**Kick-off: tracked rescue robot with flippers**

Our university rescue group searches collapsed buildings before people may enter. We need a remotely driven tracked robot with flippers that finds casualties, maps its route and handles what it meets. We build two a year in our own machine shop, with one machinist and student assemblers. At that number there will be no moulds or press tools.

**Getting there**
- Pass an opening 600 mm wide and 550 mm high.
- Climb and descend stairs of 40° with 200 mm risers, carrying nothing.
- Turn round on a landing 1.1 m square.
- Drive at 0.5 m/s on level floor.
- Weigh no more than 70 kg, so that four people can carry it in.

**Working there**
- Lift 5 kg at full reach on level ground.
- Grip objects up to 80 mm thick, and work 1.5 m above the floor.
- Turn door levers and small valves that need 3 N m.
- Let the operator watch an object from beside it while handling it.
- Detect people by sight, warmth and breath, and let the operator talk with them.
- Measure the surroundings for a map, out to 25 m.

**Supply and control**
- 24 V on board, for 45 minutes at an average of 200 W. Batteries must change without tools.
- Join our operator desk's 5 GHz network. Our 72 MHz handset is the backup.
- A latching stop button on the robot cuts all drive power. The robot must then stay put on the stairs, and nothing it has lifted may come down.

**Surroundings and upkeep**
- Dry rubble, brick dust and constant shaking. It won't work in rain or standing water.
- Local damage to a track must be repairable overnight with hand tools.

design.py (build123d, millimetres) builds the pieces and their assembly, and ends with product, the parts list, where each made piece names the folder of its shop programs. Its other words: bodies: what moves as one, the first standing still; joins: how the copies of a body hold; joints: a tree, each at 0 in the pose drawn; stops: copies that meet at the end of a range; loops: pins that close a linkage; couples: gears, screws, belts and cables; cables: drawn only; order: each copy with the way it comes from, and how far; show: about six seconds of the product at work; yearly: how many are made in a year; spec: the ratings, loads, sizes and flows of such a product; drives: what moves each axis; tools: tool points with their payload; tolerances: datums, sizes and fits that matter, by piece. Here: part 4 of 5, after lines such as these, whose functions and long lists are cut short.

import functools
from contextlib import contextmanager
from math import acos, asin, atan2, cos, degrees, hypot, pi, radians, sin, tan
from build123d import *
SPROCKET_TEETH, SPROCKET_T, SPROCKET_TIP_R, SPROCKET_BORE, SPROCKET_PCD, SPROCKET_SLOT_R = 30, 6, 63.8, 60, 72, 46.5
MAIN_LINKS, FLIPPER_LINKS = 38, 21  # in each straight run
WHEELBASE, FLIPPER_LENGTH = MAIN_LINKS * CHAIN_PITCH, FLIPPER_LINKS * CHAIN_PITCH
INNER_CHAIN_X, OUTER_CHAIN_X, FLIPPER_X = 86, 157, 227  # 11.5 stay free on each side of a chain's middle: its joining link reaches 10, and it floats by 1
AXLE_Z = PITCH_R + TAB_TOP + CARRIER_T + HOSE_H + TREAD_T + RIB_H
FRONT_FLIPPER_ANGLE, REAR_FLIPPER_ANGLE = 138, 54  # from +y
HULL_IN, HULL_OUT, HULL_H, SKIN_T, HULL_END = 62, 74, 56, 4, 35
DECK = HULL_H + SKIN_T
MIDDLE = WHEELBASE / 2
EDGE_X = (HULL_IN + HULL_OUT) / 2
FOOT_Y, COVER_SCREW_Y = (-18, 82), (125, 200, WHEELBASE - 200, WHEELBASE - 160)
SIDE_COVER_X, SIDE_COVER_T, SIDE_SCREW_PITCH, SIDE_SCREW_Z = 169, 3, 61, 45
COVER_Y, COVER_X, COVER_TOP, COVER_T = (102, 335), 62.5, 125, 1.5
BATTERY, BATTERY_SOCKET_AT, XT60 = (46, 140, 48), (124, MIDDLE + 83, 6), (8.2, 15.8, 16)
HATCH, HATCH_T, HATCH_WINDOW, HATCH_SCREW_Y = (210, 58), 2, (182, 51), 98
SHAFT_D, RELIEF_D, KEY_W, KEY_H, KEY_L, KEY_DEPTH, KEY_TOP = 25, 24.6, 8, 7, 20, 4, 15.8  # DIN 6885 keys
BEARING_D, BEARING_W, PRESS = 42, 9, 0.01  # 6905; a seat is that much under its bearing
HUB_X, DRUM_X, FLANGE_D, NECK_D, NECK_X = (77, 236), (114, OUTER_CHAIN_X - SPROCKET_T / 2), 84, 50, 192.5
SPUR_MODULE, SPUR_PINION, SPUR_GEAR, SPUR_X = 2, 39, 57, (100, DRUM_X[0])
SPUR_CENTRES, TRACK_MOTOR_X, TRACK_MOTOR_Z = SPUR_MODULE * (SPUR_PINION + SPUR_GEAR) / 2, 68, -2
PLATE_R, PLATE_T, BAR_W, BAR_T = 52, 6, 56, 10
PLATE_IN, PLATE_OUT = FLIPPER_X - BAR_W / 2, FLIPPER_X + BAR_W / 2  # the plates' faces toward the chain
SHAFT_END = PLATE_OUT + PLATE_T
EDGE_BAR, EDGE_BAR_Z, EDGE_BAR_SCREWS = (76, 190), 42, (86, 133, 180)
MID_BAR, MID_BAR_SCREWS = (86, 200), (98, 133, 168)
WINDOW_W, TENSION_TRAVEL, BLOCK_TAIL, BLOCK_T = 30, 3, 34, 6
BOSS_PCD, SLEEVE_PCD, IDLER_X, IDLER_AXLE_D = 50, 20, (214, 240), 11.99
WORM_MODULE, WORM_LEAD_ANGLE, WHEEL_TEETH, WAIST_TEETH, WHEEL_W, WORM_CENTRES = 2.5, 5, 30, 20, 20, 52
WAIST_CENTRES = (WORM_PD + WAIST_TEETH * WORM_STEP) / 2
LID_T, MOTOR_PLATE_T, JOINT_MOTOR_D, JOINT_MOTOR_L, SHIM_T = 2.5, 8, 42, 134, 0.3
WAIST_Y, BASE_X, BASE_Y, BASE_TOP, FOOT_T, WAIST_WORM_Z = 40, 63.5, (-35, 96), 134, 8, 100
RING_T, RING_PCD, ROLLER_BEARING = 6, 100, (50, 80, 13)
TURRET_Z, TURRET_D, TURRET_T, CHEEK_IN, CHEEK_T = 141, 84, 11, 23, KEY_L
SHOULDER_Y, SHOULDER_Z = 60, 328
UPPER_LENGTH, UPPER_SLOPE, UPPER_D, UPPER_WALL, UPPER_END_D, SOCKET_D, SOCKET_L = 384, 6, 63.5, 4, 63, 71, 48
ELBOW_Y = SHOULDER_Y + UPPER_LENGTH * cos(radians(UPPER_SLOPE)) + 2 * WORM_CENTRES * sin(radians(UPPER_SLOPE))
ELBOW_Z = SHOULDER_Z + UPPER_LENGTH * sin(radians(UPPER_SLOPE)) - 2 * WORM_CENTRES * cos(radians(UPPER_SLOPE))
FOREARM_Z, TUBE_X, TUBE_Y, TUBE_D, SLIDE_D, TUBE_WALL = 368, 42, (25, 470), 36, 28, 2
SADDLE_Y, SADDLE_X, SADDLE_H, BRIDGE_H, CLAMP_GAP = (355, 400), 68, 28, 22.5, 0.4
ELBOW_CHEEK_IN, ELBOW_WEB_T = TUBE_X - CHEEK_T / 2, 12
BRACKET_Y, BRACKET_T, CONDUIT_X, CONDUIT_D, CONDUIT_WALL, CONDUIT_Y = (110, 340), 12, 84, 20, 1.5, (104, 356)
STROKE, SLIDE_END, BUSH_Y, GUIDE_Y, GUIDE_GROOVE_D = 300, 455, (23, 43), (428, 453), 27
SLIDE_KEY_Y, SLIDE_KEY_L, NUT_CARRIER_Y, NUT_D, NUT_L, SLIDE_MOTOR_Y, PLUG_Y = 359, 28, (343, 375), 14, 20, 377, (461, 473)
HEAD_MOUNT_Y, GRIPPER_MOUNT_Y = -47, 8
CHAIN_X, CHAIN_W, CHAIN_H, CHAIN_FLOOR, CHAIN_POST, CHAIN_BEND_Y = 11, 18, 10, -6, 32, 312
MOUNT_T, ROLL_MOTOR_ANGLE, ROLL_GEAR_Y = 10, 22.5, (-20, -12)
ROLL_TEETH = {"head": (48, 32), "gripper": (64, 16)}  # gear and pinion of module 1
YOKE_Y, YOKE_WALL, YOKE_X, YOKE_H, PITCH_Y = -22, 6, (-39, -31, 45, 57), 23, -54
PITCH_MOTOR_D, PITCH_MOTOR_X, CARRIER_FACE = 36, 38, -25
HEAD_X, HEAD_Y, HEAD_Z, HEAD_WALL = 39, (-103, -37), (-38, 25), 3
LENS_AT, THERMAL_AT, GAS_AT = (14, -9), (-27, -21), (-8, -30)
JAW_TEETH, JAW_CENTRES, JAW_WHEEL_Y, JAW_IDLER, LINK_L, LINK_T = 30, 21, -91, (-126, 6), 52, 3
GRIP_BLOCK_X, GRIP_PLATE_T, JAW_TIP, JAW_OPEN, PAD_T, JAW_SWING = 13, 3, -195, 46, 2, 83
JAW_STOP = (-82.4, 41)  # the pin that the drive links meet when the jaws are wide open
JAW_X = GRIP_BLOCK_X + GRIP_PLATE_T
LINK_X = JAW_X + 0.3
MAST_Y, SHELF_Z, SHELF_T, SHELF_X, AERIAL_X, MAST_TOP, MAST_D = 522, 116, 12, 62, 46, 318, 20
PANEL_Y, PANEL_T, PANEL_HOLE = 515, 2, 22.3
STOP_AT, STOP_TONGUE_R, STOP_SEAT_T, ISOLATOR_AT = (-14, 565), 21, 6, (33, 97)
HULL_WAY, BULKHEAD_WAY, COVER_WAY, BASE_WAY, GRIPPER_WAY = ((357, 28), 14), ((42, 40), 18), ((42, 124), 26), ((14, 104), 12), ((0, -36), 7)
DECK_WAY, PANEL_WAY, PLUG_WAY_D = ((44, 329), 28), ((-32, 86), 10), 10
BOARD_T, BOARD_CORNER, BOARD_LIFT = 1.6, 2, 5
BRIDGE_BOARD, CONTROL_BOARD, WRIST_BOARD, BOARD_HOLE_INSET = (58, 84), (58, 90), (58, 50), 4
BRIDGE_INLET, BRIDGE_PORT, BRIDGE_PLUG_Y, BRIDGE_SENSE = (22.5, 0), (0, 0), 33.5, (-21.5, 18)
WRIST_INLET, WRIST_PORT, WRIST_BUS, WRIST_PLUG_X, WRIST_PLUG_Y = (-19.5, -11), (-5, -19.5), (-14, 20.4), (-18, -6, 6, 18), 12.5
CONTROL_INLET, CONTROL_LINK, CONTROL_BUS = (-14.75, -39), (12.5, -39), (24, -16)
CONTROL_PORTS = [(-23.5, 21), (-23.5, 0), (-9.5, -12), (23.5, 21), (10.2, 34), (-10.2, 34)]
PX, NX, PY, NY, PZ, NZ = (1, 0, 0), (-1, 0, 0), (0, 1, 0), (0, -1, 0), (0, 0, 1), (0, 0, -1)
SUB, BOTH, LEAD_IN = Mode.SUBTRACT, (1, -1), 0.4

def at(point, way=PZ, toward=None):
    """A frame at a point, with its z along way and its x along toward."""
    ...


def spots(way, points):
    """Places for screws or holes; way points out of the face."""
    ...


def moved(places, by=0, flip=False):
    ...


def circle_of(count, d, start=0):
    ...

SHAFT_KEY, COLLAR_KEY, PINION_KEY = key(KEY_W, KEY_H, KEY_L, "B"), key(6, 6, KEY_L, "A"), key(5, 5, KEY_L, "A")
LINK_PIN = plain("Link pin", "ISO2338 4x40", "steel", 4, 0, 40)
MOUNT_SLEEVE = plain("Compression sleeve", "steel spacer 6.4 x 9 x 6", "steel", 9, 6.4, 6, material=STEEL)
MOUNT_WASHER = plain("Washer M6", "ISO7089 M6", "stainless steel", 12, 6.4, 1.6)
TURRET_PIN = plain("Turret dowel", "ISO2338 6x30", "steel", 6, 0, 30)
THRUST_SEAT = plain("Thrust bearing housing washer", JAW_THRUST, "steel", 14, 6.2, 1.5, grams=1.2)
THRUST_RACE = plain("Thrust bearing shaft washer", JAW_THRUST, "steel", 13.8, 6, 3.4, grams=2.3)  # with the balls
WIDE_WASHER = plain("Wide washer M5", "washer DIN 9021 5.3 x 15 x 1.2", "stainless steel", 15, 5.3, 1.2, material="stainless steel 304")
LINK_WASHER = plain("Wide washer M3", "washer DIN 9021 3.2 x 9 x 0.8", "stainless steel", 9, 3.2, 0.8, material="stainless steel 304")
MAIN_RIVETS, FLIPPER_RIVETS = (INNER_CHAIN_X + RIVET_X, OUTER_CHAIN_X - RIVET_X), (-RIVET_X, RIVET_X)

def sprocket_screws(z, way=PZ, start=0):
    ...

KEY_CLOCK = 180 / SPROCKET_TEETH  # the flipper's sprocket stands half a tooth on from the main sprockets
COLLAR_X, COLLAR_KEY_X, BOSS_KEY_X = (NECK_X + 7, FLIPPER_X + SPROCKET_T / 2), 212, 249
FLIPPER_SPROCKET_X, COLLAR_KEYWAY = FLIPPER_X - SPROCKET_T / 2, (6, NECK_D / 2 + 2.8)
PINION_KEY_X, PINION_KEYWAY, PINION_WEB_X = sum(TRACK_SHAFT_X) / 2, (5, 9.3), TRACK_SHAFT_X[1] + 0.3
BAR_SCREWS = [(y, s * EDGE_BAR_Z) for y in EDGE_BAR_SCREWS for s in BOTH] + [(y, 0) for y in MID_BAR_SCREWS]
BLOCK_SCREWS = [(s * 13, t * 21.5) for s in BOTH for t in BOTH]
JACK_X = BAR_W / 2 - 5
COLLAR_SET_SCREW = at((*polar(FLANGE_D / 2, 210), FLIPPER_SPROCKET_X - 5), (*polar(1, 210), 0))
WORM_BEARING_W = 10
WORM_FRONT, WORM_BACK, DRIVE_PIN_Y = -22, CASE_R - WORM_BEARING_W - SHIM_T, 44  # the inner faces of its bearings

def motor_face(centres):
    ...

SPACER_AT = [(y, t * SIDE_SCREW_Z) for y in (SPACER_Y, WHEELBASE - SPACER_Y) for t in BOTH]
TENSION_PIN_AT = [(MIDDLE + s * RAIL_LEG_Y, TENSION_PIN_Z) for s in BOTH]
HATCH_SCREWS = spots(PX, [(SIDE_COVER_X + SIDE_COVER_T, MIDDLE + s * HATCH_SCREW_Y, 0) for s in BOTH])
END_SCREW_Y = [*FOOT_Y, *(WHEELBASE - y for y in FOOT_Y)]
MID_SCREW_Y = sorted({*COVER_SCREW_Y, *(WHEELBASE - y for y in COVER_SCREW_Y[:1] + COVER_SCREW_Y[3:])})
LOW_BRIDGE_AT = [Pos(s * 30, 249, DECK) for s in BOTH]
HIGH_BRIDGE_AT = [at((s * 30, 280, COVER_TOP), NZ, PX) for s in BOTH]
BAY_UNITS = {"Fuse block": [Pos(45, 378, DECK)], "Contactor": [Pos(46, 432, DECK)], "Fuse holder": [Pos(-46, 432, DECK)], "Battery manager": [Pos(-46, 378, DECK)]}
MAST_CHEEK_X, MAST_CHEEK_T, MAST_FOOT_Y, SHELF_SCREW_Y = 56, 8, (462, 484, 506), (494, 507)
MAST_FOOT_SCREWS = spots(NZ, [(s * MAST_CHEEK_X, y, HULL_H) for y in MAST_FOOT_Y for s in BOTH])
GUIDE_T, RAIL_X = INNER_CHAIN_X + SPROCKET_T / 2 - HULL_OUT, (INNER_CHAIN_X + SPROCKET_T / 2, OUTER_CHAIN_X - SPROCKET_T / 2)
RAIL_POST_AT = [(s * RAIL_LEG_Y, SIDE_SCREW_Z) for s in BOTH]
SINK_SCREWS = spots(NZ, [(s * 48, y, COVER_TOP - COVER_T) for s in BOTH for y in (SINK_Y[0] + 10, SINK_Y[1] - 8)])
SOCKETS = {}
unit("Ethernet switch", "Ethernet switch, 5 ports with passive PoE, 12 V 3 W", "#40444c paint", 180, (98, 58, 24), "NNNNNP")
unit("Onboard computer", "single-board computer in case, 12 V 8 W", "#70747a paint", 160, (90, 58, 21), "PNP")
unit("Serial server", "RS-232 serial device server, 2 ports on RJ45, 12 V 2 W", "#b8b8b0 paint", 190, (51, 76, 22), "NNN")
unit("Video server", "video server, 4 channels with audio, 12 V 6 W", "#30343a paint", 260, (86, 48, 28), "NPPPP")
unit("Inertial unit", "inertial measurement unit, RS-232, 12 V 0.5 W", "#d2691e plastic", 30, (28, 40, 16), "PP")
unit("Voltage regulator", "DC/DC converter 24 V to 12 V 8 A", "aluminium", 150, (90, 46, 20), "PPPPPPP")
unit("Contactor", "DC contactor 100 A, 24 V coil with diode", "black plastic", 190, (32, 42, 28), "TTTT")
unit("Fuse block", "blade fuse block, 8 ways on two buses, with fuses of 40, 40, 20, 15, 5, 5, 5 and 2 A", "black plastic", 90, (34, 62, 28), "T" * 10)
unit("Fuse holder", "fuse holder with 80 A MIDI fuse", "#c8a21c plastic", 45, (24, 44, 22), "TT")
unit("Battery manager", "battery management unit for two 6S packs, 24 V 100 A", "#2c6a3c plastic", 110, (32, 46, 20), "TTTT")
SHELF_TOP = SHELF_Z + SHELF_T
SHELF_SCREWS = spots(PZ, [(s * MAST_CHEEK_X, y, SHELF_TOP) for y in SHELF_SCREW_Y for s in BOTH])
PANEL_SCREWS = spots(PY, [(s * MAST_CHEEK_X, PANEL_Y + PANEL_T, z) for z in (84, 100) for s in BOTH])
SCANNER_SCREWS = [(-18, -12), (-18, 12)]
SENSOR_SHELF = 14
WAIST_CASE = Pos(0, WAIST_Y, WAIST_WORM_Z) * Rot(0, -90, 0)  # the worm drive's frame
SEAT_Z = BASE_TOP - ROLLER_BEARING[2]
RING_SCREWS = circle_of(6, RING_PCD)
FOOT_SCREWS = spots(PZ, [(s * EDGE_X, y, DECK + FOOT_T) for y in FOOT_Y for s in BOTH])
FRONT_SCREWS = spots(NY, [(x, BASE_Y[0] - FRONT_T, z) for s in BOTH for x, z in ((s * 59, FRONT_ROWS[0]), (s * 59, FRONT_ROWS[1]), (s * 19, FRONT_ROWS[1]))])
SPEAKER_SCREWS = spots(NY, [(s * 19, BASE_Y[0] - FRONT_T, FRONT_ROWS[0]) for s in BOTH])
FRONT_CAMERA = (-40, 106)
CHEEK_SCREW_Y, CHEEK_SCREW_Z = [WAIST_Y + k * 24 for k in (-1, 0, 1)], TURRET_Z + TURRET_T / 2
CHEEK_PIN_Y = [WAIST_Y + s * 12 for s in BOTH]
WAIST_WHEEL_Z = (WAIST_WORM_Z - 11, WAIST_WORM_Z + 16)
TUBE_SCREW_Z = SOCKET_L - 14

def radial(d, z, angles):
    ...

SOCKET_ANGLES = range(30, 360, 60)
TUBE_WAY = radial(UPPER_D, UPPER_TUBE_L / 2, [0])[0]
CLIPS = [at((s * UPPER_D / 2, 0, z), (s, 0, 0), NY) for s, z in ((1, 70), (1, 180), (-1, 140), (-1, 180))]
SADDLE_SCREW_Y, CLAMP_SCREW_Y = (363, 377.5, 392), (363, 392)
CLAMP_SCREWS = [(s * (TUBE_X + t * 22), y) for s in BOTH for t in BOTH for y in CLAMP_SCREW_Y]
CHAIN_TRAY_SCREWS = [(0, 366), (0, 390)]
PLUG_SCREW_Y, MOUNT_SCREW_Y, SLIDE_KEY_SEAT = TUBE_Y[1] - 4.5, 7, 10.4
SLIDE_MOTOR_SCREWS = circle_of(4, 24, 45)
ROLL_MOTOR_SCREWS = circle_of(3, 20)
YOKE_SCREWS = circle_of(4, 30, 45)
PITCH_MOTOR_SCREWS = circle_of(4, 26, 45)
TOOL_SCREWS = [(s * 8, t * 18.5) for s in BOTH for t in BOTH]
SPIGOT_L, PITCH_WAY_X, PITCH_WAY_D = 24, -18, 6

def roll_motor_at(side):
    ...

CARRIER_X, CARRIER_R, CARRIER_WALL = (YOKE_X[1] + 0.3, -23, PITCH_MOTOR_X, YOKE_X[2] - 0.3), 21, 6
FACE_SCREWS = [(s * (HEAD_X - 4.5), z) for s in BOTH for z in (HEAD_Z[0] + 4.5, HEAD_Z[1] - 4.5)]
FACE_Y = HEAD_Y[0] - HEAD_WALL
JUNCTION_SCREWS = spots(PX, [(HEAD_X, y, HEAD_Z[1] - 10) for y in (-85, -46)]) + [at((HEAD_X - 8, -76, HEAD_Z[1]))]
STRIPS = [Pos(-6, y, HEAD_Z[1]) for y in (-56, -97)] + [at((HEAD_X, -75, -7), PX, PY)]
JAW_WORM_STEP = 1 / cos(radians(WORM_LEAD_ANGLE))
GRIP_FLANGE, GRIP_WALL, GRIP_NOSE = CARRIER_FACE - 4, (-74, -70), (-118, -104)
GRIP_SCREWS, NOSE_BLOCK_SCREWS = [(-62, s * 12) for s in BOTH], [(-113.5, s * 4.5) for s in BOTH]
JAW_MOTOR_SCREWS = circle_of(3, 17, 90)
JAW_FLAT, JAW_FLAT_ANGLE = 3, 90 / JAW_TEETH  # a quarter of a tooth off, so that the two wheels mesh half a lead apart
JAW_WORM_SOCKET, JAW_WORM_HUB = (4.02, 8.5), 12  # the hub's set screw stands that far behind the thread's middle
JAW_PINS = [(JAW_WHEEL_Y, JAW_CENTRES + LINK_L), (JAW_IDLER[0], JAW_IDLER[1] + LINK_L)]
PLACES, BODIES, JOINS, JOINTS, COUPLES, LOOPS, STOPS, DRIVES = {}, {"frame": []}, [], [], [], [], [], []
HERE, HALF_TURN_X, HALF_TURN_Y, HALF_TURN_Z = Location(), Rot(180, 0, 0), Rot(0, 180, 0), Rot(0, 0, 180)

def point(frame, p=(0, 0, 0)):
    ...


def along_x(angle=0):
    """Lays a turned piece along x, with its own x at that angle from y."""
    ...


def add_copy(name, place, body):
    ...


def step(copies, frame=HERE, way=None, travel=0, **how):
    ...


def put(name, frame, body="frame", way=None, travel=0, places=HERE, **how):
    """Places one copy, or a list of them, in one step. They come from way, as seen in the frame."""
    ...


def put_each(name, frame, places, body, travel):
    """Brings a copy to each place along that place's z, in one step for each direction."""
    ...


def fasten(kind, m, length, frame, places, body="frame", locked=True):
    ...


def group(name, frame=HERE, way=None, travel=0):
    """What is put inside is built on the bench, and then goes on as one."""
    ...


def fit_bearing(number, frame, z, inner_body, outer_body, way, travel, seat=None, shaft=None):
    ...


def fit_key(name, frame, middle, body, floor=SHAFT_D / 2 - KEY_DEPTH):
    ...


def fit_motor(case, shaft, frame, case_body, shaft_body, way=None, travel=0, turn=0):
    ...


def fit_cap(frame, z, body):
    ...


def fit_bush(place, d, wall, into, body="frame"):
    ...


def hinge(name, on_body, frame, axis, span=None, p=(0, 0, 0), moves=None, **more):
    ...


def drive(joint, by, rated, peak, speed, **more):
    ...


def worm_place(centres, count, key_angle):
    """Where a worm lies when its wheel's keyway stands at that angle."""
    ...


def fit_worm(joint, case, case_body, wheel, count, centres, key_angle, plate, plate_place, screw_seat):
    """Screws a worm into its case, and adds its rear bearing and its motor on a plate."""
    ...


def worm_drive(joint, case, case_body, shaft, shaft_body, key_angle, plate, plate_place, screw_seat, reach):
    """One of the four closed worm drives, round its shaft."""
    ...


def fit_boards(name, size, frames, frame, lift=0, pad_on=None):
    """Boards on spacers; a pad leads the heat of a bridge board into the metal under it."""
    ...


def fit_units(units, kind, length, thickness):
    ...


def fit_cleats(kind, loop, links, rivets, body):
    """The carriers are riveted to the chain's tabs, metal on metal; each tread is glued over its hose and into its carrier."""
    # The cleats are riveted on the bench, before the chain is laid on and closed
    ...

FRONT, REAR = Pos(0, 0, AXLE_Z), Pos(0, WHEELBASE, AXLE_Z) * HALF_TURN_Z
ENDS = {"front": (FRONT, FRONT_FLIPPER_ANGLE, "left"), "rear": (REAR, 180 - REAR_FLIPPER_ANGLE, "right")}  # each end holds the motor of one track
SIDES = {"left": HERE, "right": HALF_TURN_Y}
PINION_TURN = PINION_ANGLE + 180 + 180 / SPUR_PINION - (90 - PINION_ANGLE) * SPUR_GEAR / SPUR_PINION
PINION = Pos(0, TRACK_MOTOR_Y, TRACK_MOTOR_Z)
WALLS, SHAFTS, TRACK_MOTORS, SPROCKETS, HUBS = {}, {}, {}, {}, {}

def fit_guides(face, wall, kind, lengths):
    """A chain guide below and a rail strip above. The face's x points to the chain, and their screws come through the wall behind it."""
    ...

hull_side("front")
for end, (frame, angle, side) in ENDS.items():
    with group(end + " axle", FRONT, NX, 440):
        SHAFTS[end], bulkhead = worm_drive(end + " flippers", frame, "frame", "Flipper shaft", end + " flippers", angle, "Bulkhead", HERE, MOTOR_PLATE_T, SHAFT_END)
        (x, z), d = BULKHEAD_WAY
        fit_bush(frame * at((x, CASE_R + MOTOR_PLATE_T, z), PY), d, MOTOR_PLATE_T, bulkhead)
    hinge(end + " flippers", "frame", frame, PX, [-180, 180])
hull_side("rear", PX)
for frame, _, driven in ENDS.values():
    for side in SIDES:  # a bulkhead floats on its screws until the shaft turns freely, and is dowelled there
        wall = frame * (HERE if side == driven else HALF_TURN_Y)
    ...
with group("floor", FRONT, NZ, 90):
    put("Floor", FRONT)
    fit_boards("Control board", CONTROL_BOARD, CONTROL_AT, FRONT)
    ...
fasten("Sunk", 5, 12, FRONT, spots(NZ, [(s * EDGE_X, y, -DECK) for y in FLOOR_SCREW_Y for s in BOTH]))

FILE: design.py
# ---- Hubs and main tracks

for end, (frame, angle, driven) in ENDS.items():
    shaft_body = end + " flippers"
    for side in SIDES:
        body, outward = f"{side} track" if side == driven else f"{side} {end} hub", frame * (HERE if side == driven else HALF_TURN_Z)
        hub_at, sprocket_at = outward * along_x(90 - KEY_CLOCK), outward * along_x(90)
        fit_bearing("6905", hub_at, HULL_OUT - BEARING_W, shaft_body, "frame", PZ, 200, WALLS[side], SHAFTS[end])
        put("Shaft spacer", hub_at, shaft_body, PZ, 190, Pos(0, 0, HULL_OUT))
        with group(f"{side} {end} hub", hub_at, PZ, 190):
            hub = put("Track hub", hub_at, body)
            fit_bearing("6905", hub_at, HUB_X[0], shaft_body, body, NZ, 10, hub, SHAFTS[end])
            put("Hub sleeve", hub_at, shaft_body, PZ, 155)
            fit_bearing("6905", hub_at, HUB_X[1] - BEARING_W, shaft_body, body, PZ, 10, hub, SHAFTS[end])
            gear = put("Track gear" if side == driven else "Sprocket spacer", sprocket_at, body, NZ, 40)
            if side == driven:
                put("Gear case", frame, way=NX, travel=45)
            inner = put("Sprocket", sprocket_at, body, NZ, 10, Pos(0, 0, INNER_CHAIN_X - SPROCKET_T / 2))
            fasten("Button", 5, 40, sprocket_at, sprocket_screws(INNER_CHAIN_X - SPROCKET_T / 2, NZ), body)
        hinge(body, "frame", outward, PX if side == "left" else NX, p=(sum(DRUM_X) / 2, 0, 0))
        if side == driven:
            pinion_at, pinion_body = frame * PINION * along_x(PINION_TURN), side + " pinion"
            fit_key(PINION_KEY, pinion_at, PINION_KEY_X, pinion_body, 4)
            pinion = put("Track pinion", pinion_at, pinion_body, PZ, 100)
            put(WIDE_WASHER, pinion_at, pinion_body, PZ, 10, Pos(0, 0, PINION_WEB_X))
            fasten("Button", 5, 10, pinion_at, [Pos(0, 0, PINION_WEB_X + 1.2)], pinion_body)
            put("Gear case lid", frame, way=PX, travel=150)
            hinge(pinion_body, "frame", frame * PINION, PX if side == "left" else NX, p=(TRACK_MOTOR_X - 8, 0, 0))
            COUPLES.append({"follows": pinion_body, "drive": body, "ratio": -SPUR_GEAR / SPUR_PINION, "between": [pinion, gear]})
            drive(body, TRACK_MOTORS[side], 19, 55, 570, brake=True)  # 0.58 N m through gearhead (72%) and spur pair (97%) give 21; the peak takes 37 A
        outer = put("Sprocket", sprocket_at, body, PZ, 110, Pos(0, 0, DRUM_X[1]))
        fasten("Button", 5, 16, sprocket_at, sprocket_screws(DRUM_X[1] + SPROCKET_T), body)
        SPROCKETS[end, side], HUBS[end, side] = (inner, outer), (hub, body, hub_at)

for (end, (frame, _, side)), other in zip(ENDS.items(), ("rear", "front")):
    with group(side + " tension rails", frame, PZ, 100):
        outer, inner = frame * Pos(RAIL_X[1], MIDDLE, 0), frame * Pos(RAIL_X[0], MIDDLE, 0) * HALF_TURN_Z
        put("Tension rail", outer)
        put("Rail post", outer, way=NX, travel=5, places=spots(NX, [(0, *p) for p in RAIL_POST_AT]))
        put("Tension rail", inner, way=PX, travel=5)
        for rail in (outer, inner):
            fasten("Sunk", 5, 16, rail, spots(PX, [(SPROCKET_T, *p) for p in RAIL_POST_AT]))
    with group(side + " side cover", frame, PX, 20):
        cover = put("Side cover", frame)
        JOINS.extend([nut, cover, "press"] for nut in put("Clinch nut", frame, way=NX, travel=3, places=moved(HATCH_SCREWS, -SIDE_COVER_T, flip=True)))
        fit_guides(frame * Pos(SIDE_COVER_X, MIDDLE, 0) * HALF_TURN_Z, SIDE_COVER_T, "Button", (12, 10))
    fasten("Button", 5, 12, frame, spots(PX, [(SIDE_COVER_X + SIDE_COVER_T, *p) for p in SPACER_AT]))
    put("Tension pin", frame, way=PX, travel=110, places=spots(PX, [(0, *p) for p in TENSION_PIN_AT]))
    put("Battery", frame, way=PX, travel=60, places=Pos(SIDE_COVER_X - 0.1, MIDDLE, 0))
    with group(side + " hatch", frame, PX, 10):
        hatch = put("Battery hatch", frame)
        JOINS.append([put("Battery pad", frame, way=NX, travel=5), hatch, "glue"])
    put("Thumb screw", frame, way=PX, travel=11, places=moved(HATCH_SCREWS, HATCH_T))
    loop = FRONT * SIDES[side]
    chains = put("Main chain", loop, places=[Pos(INNER_CHAIN_X, 0, 0), Pos(OUTER_CHAIN_X, 0, 0) * HALF_TURN_Y], in_place="wound")
    for k, belt in enumerate(chains):
        COUPLES.append({"follows": HUBS[other, side][1], "drive": side + " track", "between": [SPROCKETS[other, side][k], SPROCKETS[end, side][k]], "belt": belt})
    fit_cleats("Main", loop, MAIN_LINKS, MAIN_RIVETS, "frame")

# ---- Flippers


def fit_axle_block(tip, body):
    """A sliding block with its sleeve, on the plate at +x of the tip's frame."""
    face = tip * Pos(BAR_W / 2, 0, 0)
    with group(f"axle block {len(PLACES.get('Axle block', [])) + 1}", face, NX, 8):
        put("Axle block", face, body)
        put("Axle sleeve", face, body, NX, 5, at((-BLOCK_T, 0, 0), NX, PY))
        fasten("Sunk", 3, 16, face, spots(PX, [(PLATE_T, *p) for p in circle_of(4, SLEEVE_PCD)]), body)
    fasten("Button", 5, 12, face, spots(PX, [(PLATE_T, *p) for p in BLOCK_SCREWS]), body)


def fit_jack_screw(loop, x, body):
    """It pushes an axle block outward, and so tensions the chain."""
    with group(f"jack screw {len(PLACES.get('Jack screw', [])) + 1}", loop, PY, 12):
        put("Jack screw", loop, body, places=at((x, FLIPPER_LENGTH - BLOCK_TAIL - 3.5, 0), PY, PZ))
        put("Lock nut", loop, body, NY, 14, at((x, MID_BAR[1], 0), PY, PZ))


for (end, side), (hub, hub_body, hub_at) in HUBS.items():
    body, idler = end + " flippers", f"{side} {end} idler"
    flipper = Pos(0, WHEELBASE * (end == "rear"), AXLE_Z) * Rot(FRONT_FLIPPER_ANGLE if end == "front" else REAR_FLIPPER_ANGLE, 0, 0) * SIDES[side]
    loop, pivot = flipper * Pos(FLIPPER_X, 0, 0), flipper * along_x()
    tip, idler_at = loop * Pos(0, FLIPPER_LENGTH, 0), flipper * Pos(0, FLIPPER_LENGTH, 0) * along_x(90)
    bar_screws = lambda x, way: spots(way, [(x, *p) for p in BAR_SCREWS])
    with group(f"{side} {end} inner plate", flipper, PX, 80):
        plate = put("Flipper inner plate", flipper, body)
        fit_bearing("6810", pivot, NECK_X, hub_body, body, PZ, 8, plate, hub)
        fit_axle_block(tip * HALF_TURN_Y, body)
        put("Flipper edge bar", loop, body, PX, 5, [Pos(0, 0, s * EDGE_BAR_Z) for s in BOTH])
        with group(f"{side} {end} middle bar", loop, PX, 60):
            put("Flipper middle bar", loop, body)
            fit_jack_screw(loop, -JACK_X, body)
        fasten("Sunk", 5, 16, flipper, bar_screws(PLATE_IN - PLATE_T, NX), body)
        axle = put("Idler axle", tip * along_x(), body, PZ, 10)
        fasten("Sunk", 5, 20, tip, [at((-BAR_W / 2 - PLATE_T, 0, 0), NX)], body)
        with group(f"{side} {end} idler", flipper, PX, 40):
            wheel = put("Idler hub", idler_at, idler)
            fit_bearing("6001", idler_at, IDLER_X[0], body, idler, NZ, 9, wheel)
            fit_bearing("6001", idler_at, IDLER_X[1] - 8, body, idler, PZ, 9, wheel)
            driven = put("Sprocket", idler_at, idler, PZ, 18, Pos(0, 0, FLIPPER_SPROCKET_X))
            fasten("Button", 5, 16, idler_at, sprocket_screws(COLLAR_X[1]), idler)
        fit_jack_screw(loop, JACK_X, body)
    fit_key(COLLAR_KEY, hub_at, COLLAR_KEY_X, hub_body, NECK_D / 2 - 3.5)
    with group(f"{side} {end} collar", flipper, PX, 65):
        put("Sprocket collar", hub_at, hub_body)
        driver = put("Sprocket", hub_at, hub_body, PZ, 8, Pos(0, 0, FLIPPER_SPROCKET_X))
        fasten("Button", 5, 16, hub_at, sprocket_screws(COLLAR_X[1]), hub_body)
    fasten("Set", 5, 10, hub_at, moved([COLLAR_SET_SCREW], 10 + NECK_D / 2 - FLANGE_D / 2), hub_body)
    fit_key(SHAFT_KEY, pivot, BOSS_KEY_X, body)
    with group(f"{side} {end} outer plate", flipper, PX, 30):
        put("Flipper outer plate", flipper, body)
        put("Flipper boss", pivot, body, NZ, 8)
        fasten("Sunk", 5, 12, flipper, spots(PX, [(SHAFT_END, *p) for p in circle_of(4, BOSS_PCD, 45)]), body)
        fit_axle_block(tip, body)
    fasten("Sunk", 5, 16, flipper, bar_screws(SHAFT_END, PX), body)
    fasten("Sunk", 5, 20, tip, [at((BAR_W / 2 + PLATE_T, 0, 0), PX)], body)
    fit_cap(pivot, SHAFT_END, body)
    belt = put("Flipper chain", loop, body, in_place="wound")
    fit_cleats("Flipper", loop, FLIPPER_LINKS, FLIPPER_RIVETS, body)
    hinge(idler, body, tip, PX if side == "left" else NX)
    COUPLES.append({"follows": idler, "drive": hub_body, "between": [driven, driver], "belt": belt})

# ---- Deck, switch panel and mast

with group("deck", FRONT, PZ, 30):
    deck = put("Deck", FRONT)
    for s in BOTH:
        fit_bush(FRONT * Pos(s * DECK_WAY[0][0], DECK_WAY[0][1], DECK), DECK_WAY[1], SKIN_T, deck)
    fit_boards("Bridge board", BRIDGE_BOARD, LOW_BRIDGE_AT, FRONT, pad_on=deck)
    fit_units(BAY_UNITS, "Sunk", 8, SKIN_T)
    put("Mast cheek", FRONT, way=PZ, travel=5, places=[Pos(s * MAST_CHEEK_X, 0, 0) for s in BOTH])
    fasten("Sunk", 4, 12, FRONT, MAST_FOOT_SCREWS)
fasten("Sunk", 5, 12, FRONT, spots(PZ, [(s * EDGE_X, y, DECK) for y in END_SCREW_Y[2:] for s in BOTH]))
fasten("Sunk", 4, 10, FRONT, spots(PZ, [(s * EDGE_X, y, DECK) for y in MID_SCREW_Y if y not in COVER_SCREW_Y for s in BOTH]))
with group("switch panel", FRONT, PZ, 60):
    (x, z), d = PANEL_WAY
    fit_bush(FRONT * at((x, PANEL_Y + PANEL_T, z), PY), d, PANEL_T, put("Switch panel", FRONT))
    x, z = ISOLATOR_AT
    put("Isolator", FRONT, way=PY, travel=30, places=at((x, PANEL_Y + PANEL_T, z), PY))
    put("Panel nut", FRONT, way=NY, travel=28, places=at((x, PANEL_Y, z), NY, PX))
fasten("Button", 3, 8, FRONT, PANEL_SCREWS)
with group("mast", FRONT, PZ, 10):
    put("Mast shelf", FRONT)
    put("Stop button", FRONT, way=PZ, travel=30, places=Pos(*STOP_AT, SHELF_TOP))
    put("Panel nut", FRONT, way=NZ, travel=28, places=at((*STOP_AT, SHELF_TOP - STOP_SEAT_T), NZ, PX))
    put("Mast", FRONT, way=PZ, travel=8, places=Pos(0, MAST_Y, SHELF_TOP - 6))
    fasten("Sunk", 6, 16, FRONT, [at((0, MAST_Y, SHELF_Z), NZ)])
    top = FRONT * Pos(0, MAST_Y, MAST_TOP)
    mount = put("Sensor mount", top, way=PZ, travel=15)
    put(MOUNT_SLEEVE, top, way=PZ, travel=15)
    put(MOUNT_WASHER, top, way=PZ, travel=10, places=Pos(0, 0, 6))
    fasten("Cap", 6, 16, top, [Pos(0, 0, 7.6)])
    put("Laser scanner", top, way=PZ, travel=20, places=Pos(-11, 0, SENSOR_SHELF))
    fasten("Cap", 3, 20, top, spots(NZ, [(*p, 0) for p in SCANNER_SCREWS]))
    JOINS.append([put("Camera", top, way=PY, travel=5, places=at((0, 36, 1), PY, PX)), mount, "glue"])
fasten("Cap", 4, 16, FRONT, moved(SHELF_SCREWS, -4))
put("Rod antenna", FRONT, way=PZ, travel=12, places=Pos(AERIAL_X, MAST_Y + 3, SHELF_TOP))
put("Backup receiver", FRONT, way=PZ, travel=12, places=Pos(-AERIAL_X, MAST_Y + 3, SHELF_TOP))

# ---- Arm base and turret

with group("arm base", FRONT, PZ, 25):
    waist, case = FRONT * Pos(0, WAIST_Y, 0), FRONT * WAIST_CASE
    base = put("Arm base", FRONT)
    fit_bush(FRONT * at((BASE_X, *BASE_WAY[0]), PX), BASE_WAY[1], 6, base)
    small = fit_bearing("7201", case * at((0, 0, WAIST_CENTRES), PY), WORM_FRONT - WORM_BEARING_W, "waist worm", "frame", PZ, 90, base)
    with group("waist spindle", waist, PZ, 55):
        spindle = put("Waist spindle", waist, "turret")
        put("Waist bearing ring", waist, "frame", NZ, 55)
        fit_bearing("RB5013", waist, SEAT_Z, "turret", "frame", NZ, 50, shaft=spindle)
        put("Waist clamp ring", waist, "turret", NZ, 35)
        fit_key(SHAFT_KEY, waist, WAIST_WORM_Z + 2, "turret")
        wheel = put("Waist wheel", waist, "turret", NZ, 30, Pos(0, 0, WAIST_WORM_Z))
        fit_cap(waist * HALF_TURN_X, -WAIST_WHEEL_Z[0], "turret")
    fasten("Sunk", 6, 16, waist, [Pos(*p, BASE_TOP + RING_T) for p in RING_SCREWS])
    worm, motor, _ = fit_worm("waist", case, "frame", wheel, WAIST_TEETH, WAIST_CENTRES, 270, "Waist motor plate", motor_face(WAIST_CENTRES), MOTOR_PLATE_T)
    JOINS.append([small[0], worm, "press"])
    with group("base front", FRONT, NY, 25):
        front = put("Base front", FRONT)
        put("Speaker", FRONT, way=PY, travel=5)
        fasten("Button", 3, 8, FRONT, SPEAKER_SCREWS)
        JOINS.append([put("Camera", FRONT, way=PY, travel=8, places=at((FRONT_CAMERA[0], BASE_Y[0], FRONT_CAMERA[1]), NY, PX)), front, "glue"])
    fasten("Button", 3, 8, FRONT, FRONT_SCREWS)
fasten("Cap", 5, 20, FRONT, FOOT_SCREWS)
hinge("waist", "frame", waist, PZ, [-180, 180], (0, 0, BASE_TOP - 6), "turret")
drive("waist", motor, 72, 125, 32, brake=True)

with group("deck cover", FRONT, PZ, 70):
    cover = put("Deck cover", FRONT)
    fit_bush(FRONT * Pos(*COVER_WAY[0], COVER_TOP), COVER_WAY[1], 3, cover)
    put("Heat sink", FRONT, way=PZ, travel=5)
    fasten("Button", 3, 5, FRONT, SINK_SCREWS)
    fit_boards("Bridge board", BRIDGE_BOARD, HIGH_BRIDGE_AT, FRONT, COVER_T, cover)
fasten("Button", 4, 12, FRONT, spots(PZ, [(s * EDGE_X, y, DECK + COVER_T) for y in COVER_SCREW_Y for s in BOTH]))

# ---- Upper arm

SHOULDER, ELBOW = Pos(0, SHOULDER_Y, SHOULDER_Z), Pos(0, ELBOW_Y, ELBOW_Z)
SHOULDER_CASE, ELBOW_CASE = SHOULDER * Rot(UPPER_SLOPE, 0, 0) * HALF_TURN_Y, ELBOW * Rot(UPPER_SLOPE, 0, 0) * HALF_TURN_Z
SOCKET = motor_face(WORM_CENTRES)


def fit_cheeks(name, joint_at, key_angle, inner, spacer, body):
    for s in BOTH:
        side = joint_at * (HERE if s > 0 else HALF_TURN_Z) * along_x(key_angle)
        put(spacer, side, body, PZ, 35, Pos(0, 0, 20))
        for turn in (HERE, HALF_TURN_Z):
            fit_key(SHAFT_KEY, side * turn, inner + CHEEK_T / 2, body)
        put(name, joint_at, body, (s, 0, 0), CHEEK_T + 2, Pos(s * (inner + CHEEK_T / 2), 0, 0))
        fit_cap(side, inner + CHEEK_T, body)


with group("upper arm", HERE, PZ, 20):
    worm_drive("shoulder", SHOULDER_CASE, "upper arm", "Shoulder shaft", "turret", 90 + UPPER_SLOPE, "Tube socket", SOCKET, 3, CHEEK_IN + CHEEK_T)
    tube_at = SHOULDER_CASE * SOCKET * Pos(0, 0, MOTOR_PLATE_T) * HALF_TURN_Z
    fit_bush(tube_at * TUBE_WAY, 12, 5, put("Upper arm tube", tube_at, "upper arm", PZ, JOINT_MOTOR_L + 5), "upper arm")
    put_each("Cable clip", tube_at, CLIPS, "upper arm", 5)
    fasten("Button", 4, 6, tube_at, moved(CLIPS, 1.6), "upper arm")
    with group("elbow drive", SHOULDER_CASE, PY, JOINT_MOTOR_L + 5):
        worm_drive("elbow", ELBOW_CASE, "upper arm", "Elbow shaft", "forearm", 90 + UPPER_SLOPE, "Tube socket", SOCKET, 3, ELBOW_CHEEK_IN + CHEEK_T)
    for case in (SHOULDER_CASE, ELBOW_CASE):
        fasten("Button", 4, 8, case * SOCKET, radial(SOCKET_D, TUBE_SCREW_Z, SOCKET_ANGLES), "upper arm")
    fit_cheeks("Turret cheek", SHOULDER, 270, CHEEK_IN, "Shaft spacer", "turret")
    fit_cheeks("Elbow cheek", ELBOW, 90, ELBOW_CHEEK_IN, "Elbow spacer", "forearm")
fasten("Cap", 6, 35, FRONT, [at((s * (CHEEK_IN + CHEEK_T), y, CHEEK_SCREW_Z), (s, 0, 0)) for y in CHEEK_SCREW_Y for s in BOTH], "turret")
for k, s in enumerate(BOTH, 1):
    dowels = put(TURRET_PIN, FRONT, "turret", (s, 0, 0), 31, spots((s, 0, 0), [(s * (CHEEK_IN + CHEEK_T - 30), y, CHEEK_SCREW_Z) for y in CHEEK_PIN_Y]))
    JOINS.extend([dowel, f"Turret cheek-{k}", "press"] for dowel in dowels)
hinge("shoulder", "turret", SHOULDER, PX, [0, 180], moves="upper arm")
hinge("elbow", "upper arm", ELBOW, NX, [0, 180], moves="forearm", after={"shoulder": 90})

# ---- Forearm

FOREARM = Pos(0, 0, FOREARM_Z)
ARMS = {"head": (1, HEAD_MOUNT_Y), "gripper": (-1, GRIPPER_MOUNT_Y)}
SLIDE_TUBES = {}


def fit_slide(tool):
    (s, mount_y), body, screw_body = ARMS[tool], tool + " slide", tool + " screw"
    line = FOREARM * at((s * TUBE_X, 0, 0), PY, NZ)
    with group(tool + " tube", line, PZ, 450):
        outer = put("Forearm tube", line, "forearm")
        with group(tool + " slide", line, NZ, 440):
            SLIDE_TUBES[tool] = inner = put(tool.capitalize() + " slide tube", line, body)
            carrier = put("Nut carrier", line, body, PZ, 115)
            guide = put("Slide guide", line, body, PZ, 30)
        slide_key = put("Slide key", line, body, PX, 10)
        fasten("Sunk", 3, 10, line, radial(2 * (SLIDE_KEY_SEAT + KEY_H), SLIDE_KEY_Y, [0]), body)
        bush = put("Slide bush", line, "forearm", NZ, 100)
        with group(tool + " slide drive", line, PZ, 425):
            motor = step([add_copy("Slide motor case", line, "forearm"), add_copy("Lead screw", line, screw_body)])
            plug = put("Slide motor plug", line, "forearm", PZ, 5)
            fasten("Sunk", 3, 16, line, spots(PZ, [(*p, PLUG_Y[1]) for p in SLIDE_MOTOR_SCREWS]), "forearm")
            fit_bush(line * Pos(0, 0, PLUG_Y[1]), PLUG_WAY_D, 5, plug, "forearm")
            nut = put("Lead screw nut", line, body, NZ, 330)
        fasten("Button", 4, 8, line, radial(TUBE_D, PLUG_SCREW_Y, (0, 180)), "forearm")
    JOINS.extend([[guide, inner, "snap"], [carrier, inner, "glue"], [nut, carrier, "glue"], [bush, outer, "glue"]])
    JOINTS.append({"name": body, "type": "slide", "on": "forearm", "moves": body, "at": point(line, (0, 0, TUBE_Y[0] + 12)), "axis": NY, "range": [0, STROKE]})
    STOPS.extend({"joint": body, "at": end, "between": [slide_key, outer]} for end in (0, STROKE))
    hinge(screw_body, "forearm", line, PZ, p=(0, 0, SLIDE_MOTOR_Y + 6))
    COUPLES.append({"follows": screw_body, "drive": body, "ratio": 180, "between": [motor[1], nut], "unit": True})
    drive(body, motor, 175, 320, 50)  # 30 W through gearhead (85%) and screw (35%)
    return outer


saddle = put("Forearm saddle", FOREARM, "forearm", PZ, 10)
fasten("Cap", 6, 16, FOREARM, [Pos(s * TUBE_X, y, -TUBE_D / 2 - 6.2) for s in BOTH for y in SADDLE_SCREW_Y], "forearm")
put("Chain tray", FOREARM, "forearm", PZ, 12)
fasten("Button", 4, 10, FOREARM, [Pos(*p, CHAIN_FLOOR) for p in CHAIN_TRAY_SCREWS], "forearm")
with group("forearm tubes", FOREARM, PZ, 40):
    brackets = put("Conduit bracket", FOREARM, "forearm", places=[Pos(0, y, 0) for y in BRACKET_Y])
    conduits = put("Conduit", FOREARM, "forearm", NY, 260, spots(PY, [(s * CONDUIT_X, CONDUIT_Y[0], 0) for s in BOTH]))
    for s, conduit in zip(BOTH, conduits):
        for y, way in zip(CONDUIT_Y, (NY, PY)):
            fit_bush(FOREARM * at((s * CONDUIT_X, y, 0), way), CONDUIT_D - 2 * CONDUIT_WALL, 5, conduit, "forearm")
    tubes = [fit_slide(tool) for tool in ARMS]
    JOINS.extend([held, bracket, "glue"] for held in conduits + tubes for bracket in brackets)
bridge = put("Forearm bridge", FOREARM, "forearm", PZ, 20)
fasten("Cap", 4, 25, FOREARM, [Pos(*p, BRIDGE_H - 4.5) for p in CLAMP_SCREWS], "forearm")
JOINS.extend([held, half, "clamp"] for held in tubes for half in (saddle, bridge))

# ---- Wrists

WRISTS, TOOLS = {}, {}
for tool, (s, mount_y) in ARMS.items():
    slide, roll, pitch, pinion_body = (f"{tool} {part}" for part in ("slide", "roll", "pitch", "roll pinion"))
    WRISTS[tool] = wrist = FOREARM * Pos(s * TUBE_X, mount_y, 0)
    rolled, axis, motor_at = wrist * (HERE if s > 0 else HALF_TURN_Y), wrist * at((0, 0, 0), PY, PX), wrist * roll_motor_at(s)
    ratio, half_tooth = ROLL_TEETH[tool][0] / ROLL_TEETH[tool][1], 180 / ROLL_TEETH[tool][1]
    TOOLS[tool] = hand = rolled * Pos(0, PITCH_Y, 0)
    with group(tool + " wrist", wrist, NY, 80):
        mount = put(tool.capitalize() + " wrist mount", wrist, slide)
        rings = fit_bearing("6901", axis, -MOUNT_T, roll, slide, NZ, 7, mount) + fit_bearing("6801", axis, SPIGOT_L - 5, roll, slide, PZ, 6, mount)
        gear = put(tool.capitalize() + " roll gear", axis, roll, NZ, 36)
        put(WIDE_WASHER, axis, roll, PZ, 3, Pos(0, 0, SPIGOT_L))
        fasten("Button", 5, 10, axis, [Pos(0, 0, SPIGOT_L + 1.2)], roll)
        roll_motor = fit_motor("Roll motor case", "Roll motor shaft", motor_at, slide, pinion_body, NZ, 22, half_tooth)
        fasten("Sunk", 3, 14, motor_at, [Pos(*p, MOUNT_T) for p in ROLL_MOTOR_SCREWS], slide)
        pinion = put(tool.capitalize() + " roll pinion", motor_at, pinion_body, PZ, 10, Rot(0, 0, half_tooth))
        yoke = put("Wrist yoke", rolled, roll, NY, 5)
        fasten("Sunk", 4, 14, rolled, spots(NY, [(x, YOKE_Y - YOKE_WALL, z) for x, z in YOKE_SCREWS]), roll)
        carrier = put("Pitch carrier", hand, pitch, NY, 45)
        fit_bush(hand * at((PITCH_WAY_X, CARRIER_FACE, 0), NY), PITCH_WAY_D, CARRIER_WALL, carrier, pitch)
        pitch_motor = fit_motor("Pitch motor case", "Pitch motor shaft", hand * at((PITCH_MOTOR_X, 0, 0), PX, PY), pitch, roll, NZ, 100)
        fasten("Sunk", 3, 12, hand, spots(PX, [(CARRIER_X[3], *p) for p in PITCH_MOTOR_SCREWS]), pitch)
        bush = put("Pitch bush", hand, roll, NX, 10, at((YOKE_X[0], 0, 0), PX))
        put(LINK_WASHER, hand, roll, PX, 3, at((YOKE_X[3], 0, 0), PX))
        fasten("Button", 3, 8, hand, [at((YOKE_X[3] + 0.8, 0, 0), PX)], roll)
    fasten("Button", 3, 5, wrist, [at((0, MOUNT_SCREW_Y, t * SLIDE_D / 2), (0, 0, t)) for t in BOTH], slide)
    JOINS.extend([[rings[0], gear, "press"], [rings[2], gear, "press"], [pinion, roll_motor[1], "glue"], [bush, yoke, "glue"]])
    hinge(roll, slide, wrist, PY, [-180, 180], after={slide: STROKE})  # drawn in, the two wrists lie side by side
    hinge(pinion_body, slide, motor_at, NZ, p=(0, 0, -4))
    hinge(pitch, roll, hand, (-s, 0, 0), [-90, 90])
    COUPLES.append({"follows": pinion_body, "drive": roll, "ratio": -ratio, "between": [pinion, gear]})
    drive(roll, roll_motor, round(4.25 * ratio, 1), round(5.5 * ratio, 1), round(240 / ratio))
    drive(pitch, pitch_motor, 15, 19, 45)
    chain_at = FOREARM * Pos(s * CHAIN_X, 0, 0)
    put("Energy chain fixed run", chain_at, "forearm", PZ, 50)
    fasten("Button", 3, 5, chain_at, [Pos(0, 130, CHAIN_FLOOR + 1.5)], "forearm")
    put(tool.capitalize() + " energy chain moving run", chain_at, slide, PZ, 15)
    fasten("Button", 3, 8, chain_at, [Pos(0, mount_y - MOUNT_T / 2, CHAIN_POST + 1.5)], slide)

# ---- Gripper

hand, body = TOOLS["gripper"], "gripper pitch"
HALVES = {"lower": hand, "upper": hand * HALF_TURN_Y}
wheel_case = lambda half: half * Pos(0, JAW_WHEEL_Y, JAW_CENTRES) * HALF_TURN_Y
worm_at = wheel_case(hand) * worm_place(JAW_CENTRES, JAW_TEETH, 90 - JAW_FLAT_ANGLE)
with group("gripper body", hand, NY, 10):
    fit_bush(hand * at((*GRIPPER_WAY[0], -15.2), NZ), GRIPPER_WAY[1], 3, put("Gripper body", hand, body), body)
    motor_at = hand * at((0, GRIP_WALL[1], 0), NY, PX)
    jaw_motor = step([add_copy("Jaw motor case", motor_at, body), add_copy("Jaw motor shaft", worm_at * Pos(0, 0, GRIP_WALL[1] - JAW_WHEEL_Y) * HALF_TURN_X, "jaw worm")], hand, PY, 60)
    fasten("Sunk", 2, 6, motor_at, [Pos(*p, 4) for p in JAW_MOTOR_SCREWS], body)
fasten("Button", 3, 10, hand, spots(NY, [(x, GRIP_FLANGE, z) for x, z in TOOL_SCREWS]), body)
plate_screws = lambda points: spots(PX, [(JAW_X, *p) for p in points])
with group("gripper plates", hand, NY, 30):
    plates = [put("Gripper plate", hand, body)]
    WHEELS = step([add_copy("Jaw wheel", wheel_case(half) * along_x(270) * flip * Rot(0, 0, -JAW_FLAT_ANGLE), name + " drive link") for (name, half), flip in zip(HALVES.items(), (HERE, HALF_TURN_X))], hand, NX, 10)
    plates.append(put("Gripper plate", hand * HALF_TURN_Y, body, PX, 10))
for half in HALVES.values():
    fasten("Sunk", 3, 8, half, plate_screws(GRIP_SCREWS), body)
jaw_worm = put("Jaw worm", worm_at, "jaw worm", NZ, 60, lead=round(pi * JAW_WORM_STEP, 4), at=point(worm_at))
fasten("Set", 3, 3, worm_at, radial(9, JAW_WORM_HUB, [0]), "jaw worm")
with group("gripper nose", hand, NY, 30):
    nose = put("Gripper nose", hand, body)
    thrust = worm_at * Pos(0, 0, GRIP_NOSE[1] - JAW_WHEEL_Y - 5)  # gripping pushes the worm into the nose
    washers = step([add_copy(THRUST_SEAT, thrust, body), add_copy(THRUST_RACE, thrust * Pos(0, 0, 1.6), "jaw worm")], thrust, PZ, 6)
    JOINS.extend([[washers[0], nose, "press"], [washers[1], jaw_worm, "press"]])
for half in HALVES.values():
    fasten("Sunk", 3, 8, half, plate_screws(NOSE_BLOCK_SCREWS), body)

for name, half in HALVES.items():
    crank, idler, jaw_body = name + " drive link", name + " idler link", name + " jaw"
    pin_at = lambda p: at((-20, *p), PX)
    pivot_pin, stop_pin = (put(LINK_PIN, half, b, PX, 38, pin_at(p)) for p, b in ((JAW_IDLER, idler), (JAW_STOP, body)))
    JOINS.extend([stop_pin, plate, "press"] for plate in plates)
    with group(jaw_body, half, PZ, 10):
        jaw = put("Jaw", half, jaw_body)
        JOINS.append([put("Jaw pad", half, jaw_body, NZ, 3), jaw, "glue"])
        pins = [put(LINK_PIN, half, b, PX, 38, pin_at(p)) for p, b in zip(JAW_PINS, (crank, idler))]
    for s in BOTH:
        link_at = lambda p: at((LINK_X if s > 0 else -LINK_X - LINK_T, *p), PX, PZ)
        drive_link = put("Drive link", half, crank, (s, 0, 0), 5, link_at((JAW_WHEEL_Y, JAW_CENTRES)))
        JOINS.append([drive_link, pins[0], "press"])
        link = put("Idler link", half, idler, (s, 0, 0), 5, link_at(JAW_IDLER))
        JOINS.extend([link, pin, "press"] for pin in (pivot_pin, pins[1]))
        end = at((s * (LINK_X + LINK_T), JAW_WHEEL_Y, JAW_CENTRES), (s, 0, 0))
        put(LINK_WASHER, half, crank, (s, 0, 0), 3, end)
        fasten("Button", 3, 6, half, moved([end], 0.8), crank)
    hinge("jaws" if name == "lower" else crank, body, half, PX, [0, JAW_SWING] if name == "lower" else None, (0, JAW_WHEEL_Y, JAW_CENTRES), crank)
    if name == "lower":
        STOPS.append({"joint": "jaws", "at": 0, "between": [drive_link, stop_pin]})
    hinge(idler, body, half, PX, p=(0, *JAW_IDLER))
    hinge(jaw_body, crank, half, PX, p=(0, *JAW_PINS[0]))
    LOOPS.append({"between": [jaw_body, idler], "at": point(half, (0, *JAW_PINS[1])), "axis": PX})
hinge("jaw worm", body, worm_at, PZ)
COUPLES.append({"follows": "jaw worm", "drive": "jaws", "ratio": -JAW_TEETH, "between": [jaw_worm, WHEELS[0]]})
COUPLES.append({"follows": "upper drive link", "drive": "jaw worm", "ratio": -1 / JAW_TEETH, "between": [WHEELS[1], jaw_worm]})
drive("jaws", jaw_motor, 9, 14, 12)

# ---- Sensor head

head, body = TOOLS["head"], "head pitch"
shell = put("Head shell", head, body, NY, 10)
JOINS.extend([strip, shell, "glue"] for strip in put_each("Lamp strip", head, STRIPS, body, 4))
fasten("Button", 3, 10, head, spots(NY, [(x, CARRIER_FACE - 4, z) for x, z in TOOL_SCREWS]), body)
put("Head junction", head, body, path=[[0, 0, -8], [0, -65, 0]])
fasten("Button", 3, 8, head, JUNCTION_SCREWS, body)
with group("head face", head, NY, 30):
    face = put("Head face", head, body)
    for name, (x, z), y, way in (("Camera", LENS_AT, HEAD_Y[0], PY), ("Thermal camera", THERMAL_AT, HEAD_Y[0], PY), ("Lamp ring", LENS_AT, FACE_Y, NY), ("Gas sensor", GAS_AT, FACE_Y, NY)):
        JOINS.append([put(name, head, body, way, 16, at((x, y, z), NY, PX)), face, "glue"])
put("Face screw", head, body, NY, 11, spots(NY, [(x, FACE_Y, z) for x, z in FACE_SCREWS]))

# ======================================================================== Cables


def socket(name, copy, k):
    return PLACES[name][copy] * SOCKETS[name][k]


def plug(board, copy, x, y=0):
    return PLACES[board + " board"][copy] * Pos(x, y, BOARD_T)


def outlet(copy, end):
    """The mouth of a bridge board's right-angle XT60 socket."""
    return plug("Bridge", copy, 0) * at((0, end * (BRIDGE_PLUG_Y + 15), 4.2), (0, end, 0))


def motor_socket(copy, end):
    """The socket for the brake and encoder of that outlet's motor."""
    return plug("Bridge", copy, *(end * v for v in BRIDGE_SENSE))


def terminal(name, copy, p, way):
    return PLACES[name][copy] * at(p, way)


def cable(d, finish, start, end, *way, lead=None):
    """A cable from one plug to another, which it leaves along their z. way: its corners, which are rounded, and the bodies that hold those that follow."""
    body, corners, bodies, lead = "frame", [], [], (0, 0, lead or 3.4 * d + 6)
    for item in way:
        if isinstance(item, str):
            body = item
        else:
            corners.append(Vector(item))
            bodies.append(body)
    corners = [start.position, Vector(point(start, lead)), *corners, Vector(point(end, lead)), end.position]
    bodies = [way[0] if way and isinstance(way[0], str) else "frame"] * 2 + bodies + [body] * 2
    runs = [b - a for a, b in zip(corners, corners[1:])]
    bends = [0, *(tan(radians(u.get_angle(v)) / 2) for u, v in zip(runs, runs[1:])), 0]
    room = [run.length / (a + b + 1e-6) for run, a, b in zip(runs, bends, bends[1:])]
    stations = [(bodies[0], corners[0], runs[0])]
    for k in range(1, len(runs)):
        r, u, v = min(room[k - 1], room[k], 8 * d), runs[k - 1].normalized(), runs[k].normalized()
        crown = [(corners[k] + (v - u).normalized() * r * (hypot(1, bends[k]) - 1), u + v)] if bends[k] > 0.4 else []
        for p, heads in [(corners[k] - u * r * bends[k], u), *crown, (corners[k] + v * r * bends[k], v)]:
            if min((p - stations[-1][1]).length, (p - corners[-1]).length) > 1.5:
                stations.append((bodies[k], p, heads))
    stations.append((bodies[-1], corners[-1], runs[-1]))
    CABLES.append({"d": d, "finish": finish, "through": [[b, [round(c, 2) for c in p], [round(c, 4) for c in heads.normalized()]] for b, p, heads in stations]})
    return CABLES[-1]["through"]


def nearest(loom, p):
    return min(range(len(loom)), key=lambda k: (Vector(loom[k][1]) - Vector(p)).length)


def fork(loom, p, sense=1):
    """Where a branch leaves a loom, along it or against it: the station nearest to a point."""
    _, place, heads = loom[nearest(loom, p)]
    return at(place, Vector(heads) * sense)


def sleeve(d, finish, loom, a, b):
    """A sleeve over a loom, between its stations nearest to two points."""
    SLEEVES.append({"d": d, "finish": finish, "through": loom[nearest(loom, a):nearest(loom, b) + 1]})


def ties(d, loom, *points):
    """Cable ties round a loom, at its stations nearest to these points."""
    for body, place, heads in (loom[nearest(loom, p)] for p in points):
        SLEEVES.append({"d": d, "finish": "black plastic", "through": [[body, [round(c, 2) for c in Vector(place) + Vector(heads) * s * TIE_W / 2], heads] for s in (-1, 1)]})


CABLES, SLEEVES, TIE_W = [], [], 3.6
SHEATH, GREY, WHITE, BLUE_SHEATH, RED = "black rubber", "#a9adb3 plastic", "#e4e4e0 plastic", "#2f5fb0 plastic", "#a8242c plastic"

# Supply and stop circuit
for k in range(2):
    cable(4, RED, terminal("Battery", k, (-22, BATTERY[1] / 2, BATTERY_SOCKET_AT[2]), PY), terminal("Battery socket", k, (0, 0, -XT60[2] / 2), PZ), lead=12)
cable(6, WHITE, terminal("Battery socket", 0, (0, 0, -XT60[2]), NZ), socket("Battery manager", 0, 1), (49, 323, 97), (41, 330, 163))
cable(6, WHITE, terminal("Battery socket", 1, (0, 0, -XT60[2]), NZ), socket("Battery manager", 0, 0), (-53, 157, 101), (-53, 177, 114), (-48, 328, 146), (-50, 333, 185))
cable(6, BLUE_SHEATH, socket("Battery manager", 0, 2), socket("Fuse holder", 0, 1), (-54, 413, 193))
cable(6, WHITE, socket("Fuse holder", 0, 0), terminal("Isolator", 0, (0, -6, -26), NZ), (-15, 459, 196))
cable(6, WHITE, terminal("Isolator", 0, (4, 5, -26), NZ), socket("Contactor", 0, 3), lead=21)
cable(6, BLUE_SHEATH, socket("Contactor", 0, 0), socket("Fuse block", 0, 9), (19, 415, 203), (7, 400, 208), (32, 371, 212), lead=22)
cable(4, BLUE_SHEATH, terminal("Isolator", 0, (-5, 3, -26), NZ), socket("Fuse block", 0, 8), (42, 427, 196))
cable(3, RED, socket("Fuse block", 0, 7), terminal("Stop button", 0, (-5, 0, -28), NZ), (-44, 470, 185))
cable(3, RED, terminal("Stop button", 0, (5, 0, -28), NZ), socket("Contactor", 0, 2), (-14, 548, 178), (-41, 516, 179))
cable(5, WHITE, socket("Fuse block", 0, 1), plug("Bridge", 0, *BRIDGE_INLET))
cable(5, WHITE, socket("Fuse block", 0, 0), plug("Bridge", 1, *BRIDGE_INLET))
cable(4, BLUE_SHEATH, socket("Fuse block", 0, 3), plug("Bridge", 2, *BRIDGE_INLET), (46, 339, 205))
cable(4, BLUE_SHEATH, socket("Fuse block", 0, 2), plug("Bridge", 3, *BRIDGE_INLET))
cable(3, WHITE, socket("Fuse block", 0, 5), plug("Wrist driver", 0, *WRIST_INLET), (59, 339, 189))
cable(3, BLUE_SHEATH, socket("Fuse block", 0, 4), plug("Wrist driver", 1, *WRIST_INLET), (-35, 330, 160))
cable(3, WHITE, socket("Fuse block", 0, 6), socket("Voltage regulator", 0, 3), (47, 345, 190), (52, 328, 156), (21, 213, 77))

# 12 V
cable(3, RED, socket("Voltage regulator", 0, 4), plug("Control", 0, *CONTROL_INLET))
cable(3, RED, socket("Voltage regulator", 0, 0), plug("Control", 1, *CONTROL_INLET))
cable(3, RED, socket("Voltage regulator", 0, 5), socket("Ethernet switch", 0, 5), (45, 293, 75))
cable(3, RED, socket("Voltage regulator", 0, 2), socket("Onboard computer", 0, 2), (-3, 270, 74))
cable(2.5, RED, socket("Voltage regulator", 0, 6), socket("Inertial unit", 0, 0), (43, 211, 75))

# Track, flipper and waist motors, each with a second cable for its brake and encoder
cable(5, SHEATH, outlet(1, -1), terminal("Track motor case", 0, (0, 25, -204), PY), (-52, 120, 118), (-92, 126, 130), lead=17)
cable(3, GREY, motor_socket(1, -1), terminal("Track motor case", 0, (0, 25, -222), PY), (-50, 127, 120), (-77, 125, 121))
cable(5, SHEATH, outlet(0, 1), terminal("Track motor case", 1, (0, 25, -204), PY), (50, 326, 153), (40, 356, 115), (98, 361, 131), lead=17)
cable(3, GREY, motor_socket(0, 1), terminal("Track motor case", 1, (0, 25, -222), PY), (40, 320, 177), (44, 358, 125), (115, 354, 132))
cable(4, SHEATH, outlet(0, -1), terminal("Joint motor case", 0, (0, 16, -116), PY))
cable(3, GREY, motor_socket(0, -1), terminal("Joint motor case", 0, (0, 16, -127), PY))
cable(4, SHEATH, outlet(1, 1), terminal("Joint motor case", 1, (0, 16, -116), PY), (-18, 316, 175))
cable(3, GREY, motor_socket(1, 1), terminal("Joint motor case", 1, (0, 16, -127), PY))
cable(4, SHEATH, outlet(3, -1), terminal("Joint motor case", 2, (-7, 0, -JOINT_MOTOR_L), NZ), (-41, 336, 187))
cable(3, GREY, motor_socket(3, -1), terminal("Joint motor case", 2, (-7, -9, -JOINT_MOTOR_L), NZ))

# Control lines and network
cable(3, BLUE_SHEATH, plug("Control", 0, *CONTROL_PORTS[0]), plug("Bridge", 0, *BRIDGE_PORT), (8, 218, 82), (12, 194, 168))
cable(3, BLUE_SHEATH, plug("Control", 0, *CONTROL_PORTS[1]), plug("Bridge", 1, *BRIDGE_PORT), (1, 222, 73), (-11, 194, 170))
cable(3, BLUE_SHEATH, plug("Control", 0, *CONTROL_PORTS[2]), plug("Bridge", 2, *BRIDGE_PORT), (11, 226, 76), (4, 194, 166))
cable(3, BLUE_SHEATH, plug("Control", 0, *CONTROL_PORTS[3]), plug("Bridge", 3, *BRIDGE_PORT), (40, 217, 75), (9, 194, 185))
cable(3, BLUE_SHEATH, plug("Control", 0, *CONTROL_PORTS[4]), plug("Wrist driver", 0, *WRIST_PORT), (48, 243, 105))
cable(3, BLUE_SHEATH, plug("Control", 0, *CONTROL_PORTS[5]), plug("Wrist driver", 1, *WRIST_PORT), (-19, 253, 148))
cable(2.5, GREY, plug("Control", 0, *CONTROL_BUS), plug("Control", 1, *CONTROL_BUS), (22, 171, 63))
cable(2.5, GREY, plug("Control", 1, *CONTROL_PORTS[5]), socket("Battery manager", 0, 3), (-20, 233, 109), (-70, 373, 178))
cable(3, GREY, socket("Serial server", 0, 1), plug("Control", 0, *CONTROL_LINK), (28, 219, 78))
cable(3, GREY, socket("Serial server", 1, 1), plug("Control", 1, *CONTROL_LINK), (-24, 215, 72))
cable(3, GREY, socket("Serial server", 0, 2), socket("Inertial unit", 0, 1))
cable(3, BLUE_SHEATH, socket("Serial server", 0, 0), socket("Ethernet switch", 0, 4), (21, 231, 75), (20, 294, 72))
cable(3, BLUE_SHEATH, socket("Serial server", 1, 2), socket("Ethernet switch", 0, 1), (-10, 232, 75), (-13, 295, 70))
cable(3, BLUE_SHEATH, socket("Video server", 0, 0), socket("Ethernet switch", 0, 3), (1, 233, 70), (0, 294, 70))
cable(3, BLUE_SHEATH, socket("Onboard computer", 0, 1), socket("Ethernet switch", 0, 2))
cable(3, GREY, socket("Video server", 0, 2), terminal("Camera", 1, (0, -13, -10), NY), (6, 163, 123), (44, 42, 141), (40, -20, 173))
cable(3, GREY, socket("Video server", 0, 1), at((24, BASE_Y[0] + 12, AXLE_Z + 112), PX), (22, 155, 126), (40, 46, 136))

# Mast
cable(3, WHITE, socket("Ethernet switch", 0, 0), terminal("Rod antenna", 0, (0, -12.5, 14), NY), (-70, 318, 79), (-35, 338, 166), (27, 469, 210))
cable(2.5, SHEATH, socket("Onboard computer", 0, 0), terminal("Backup receiver", 0, (0, -17, 14), NY), (-55, 336, 177), (-26, 452, 191))
cable(3, SHEATH, socket("Serial server", 1, 0), terminal("Laser scanner", 0, (-23, -4, 10), NX), (-31, 264, 134), (-46, 331, 149), (-51, 340, 160), (-23, 355, 165),
      (-13, 513, 230), (-13, 519, 359))
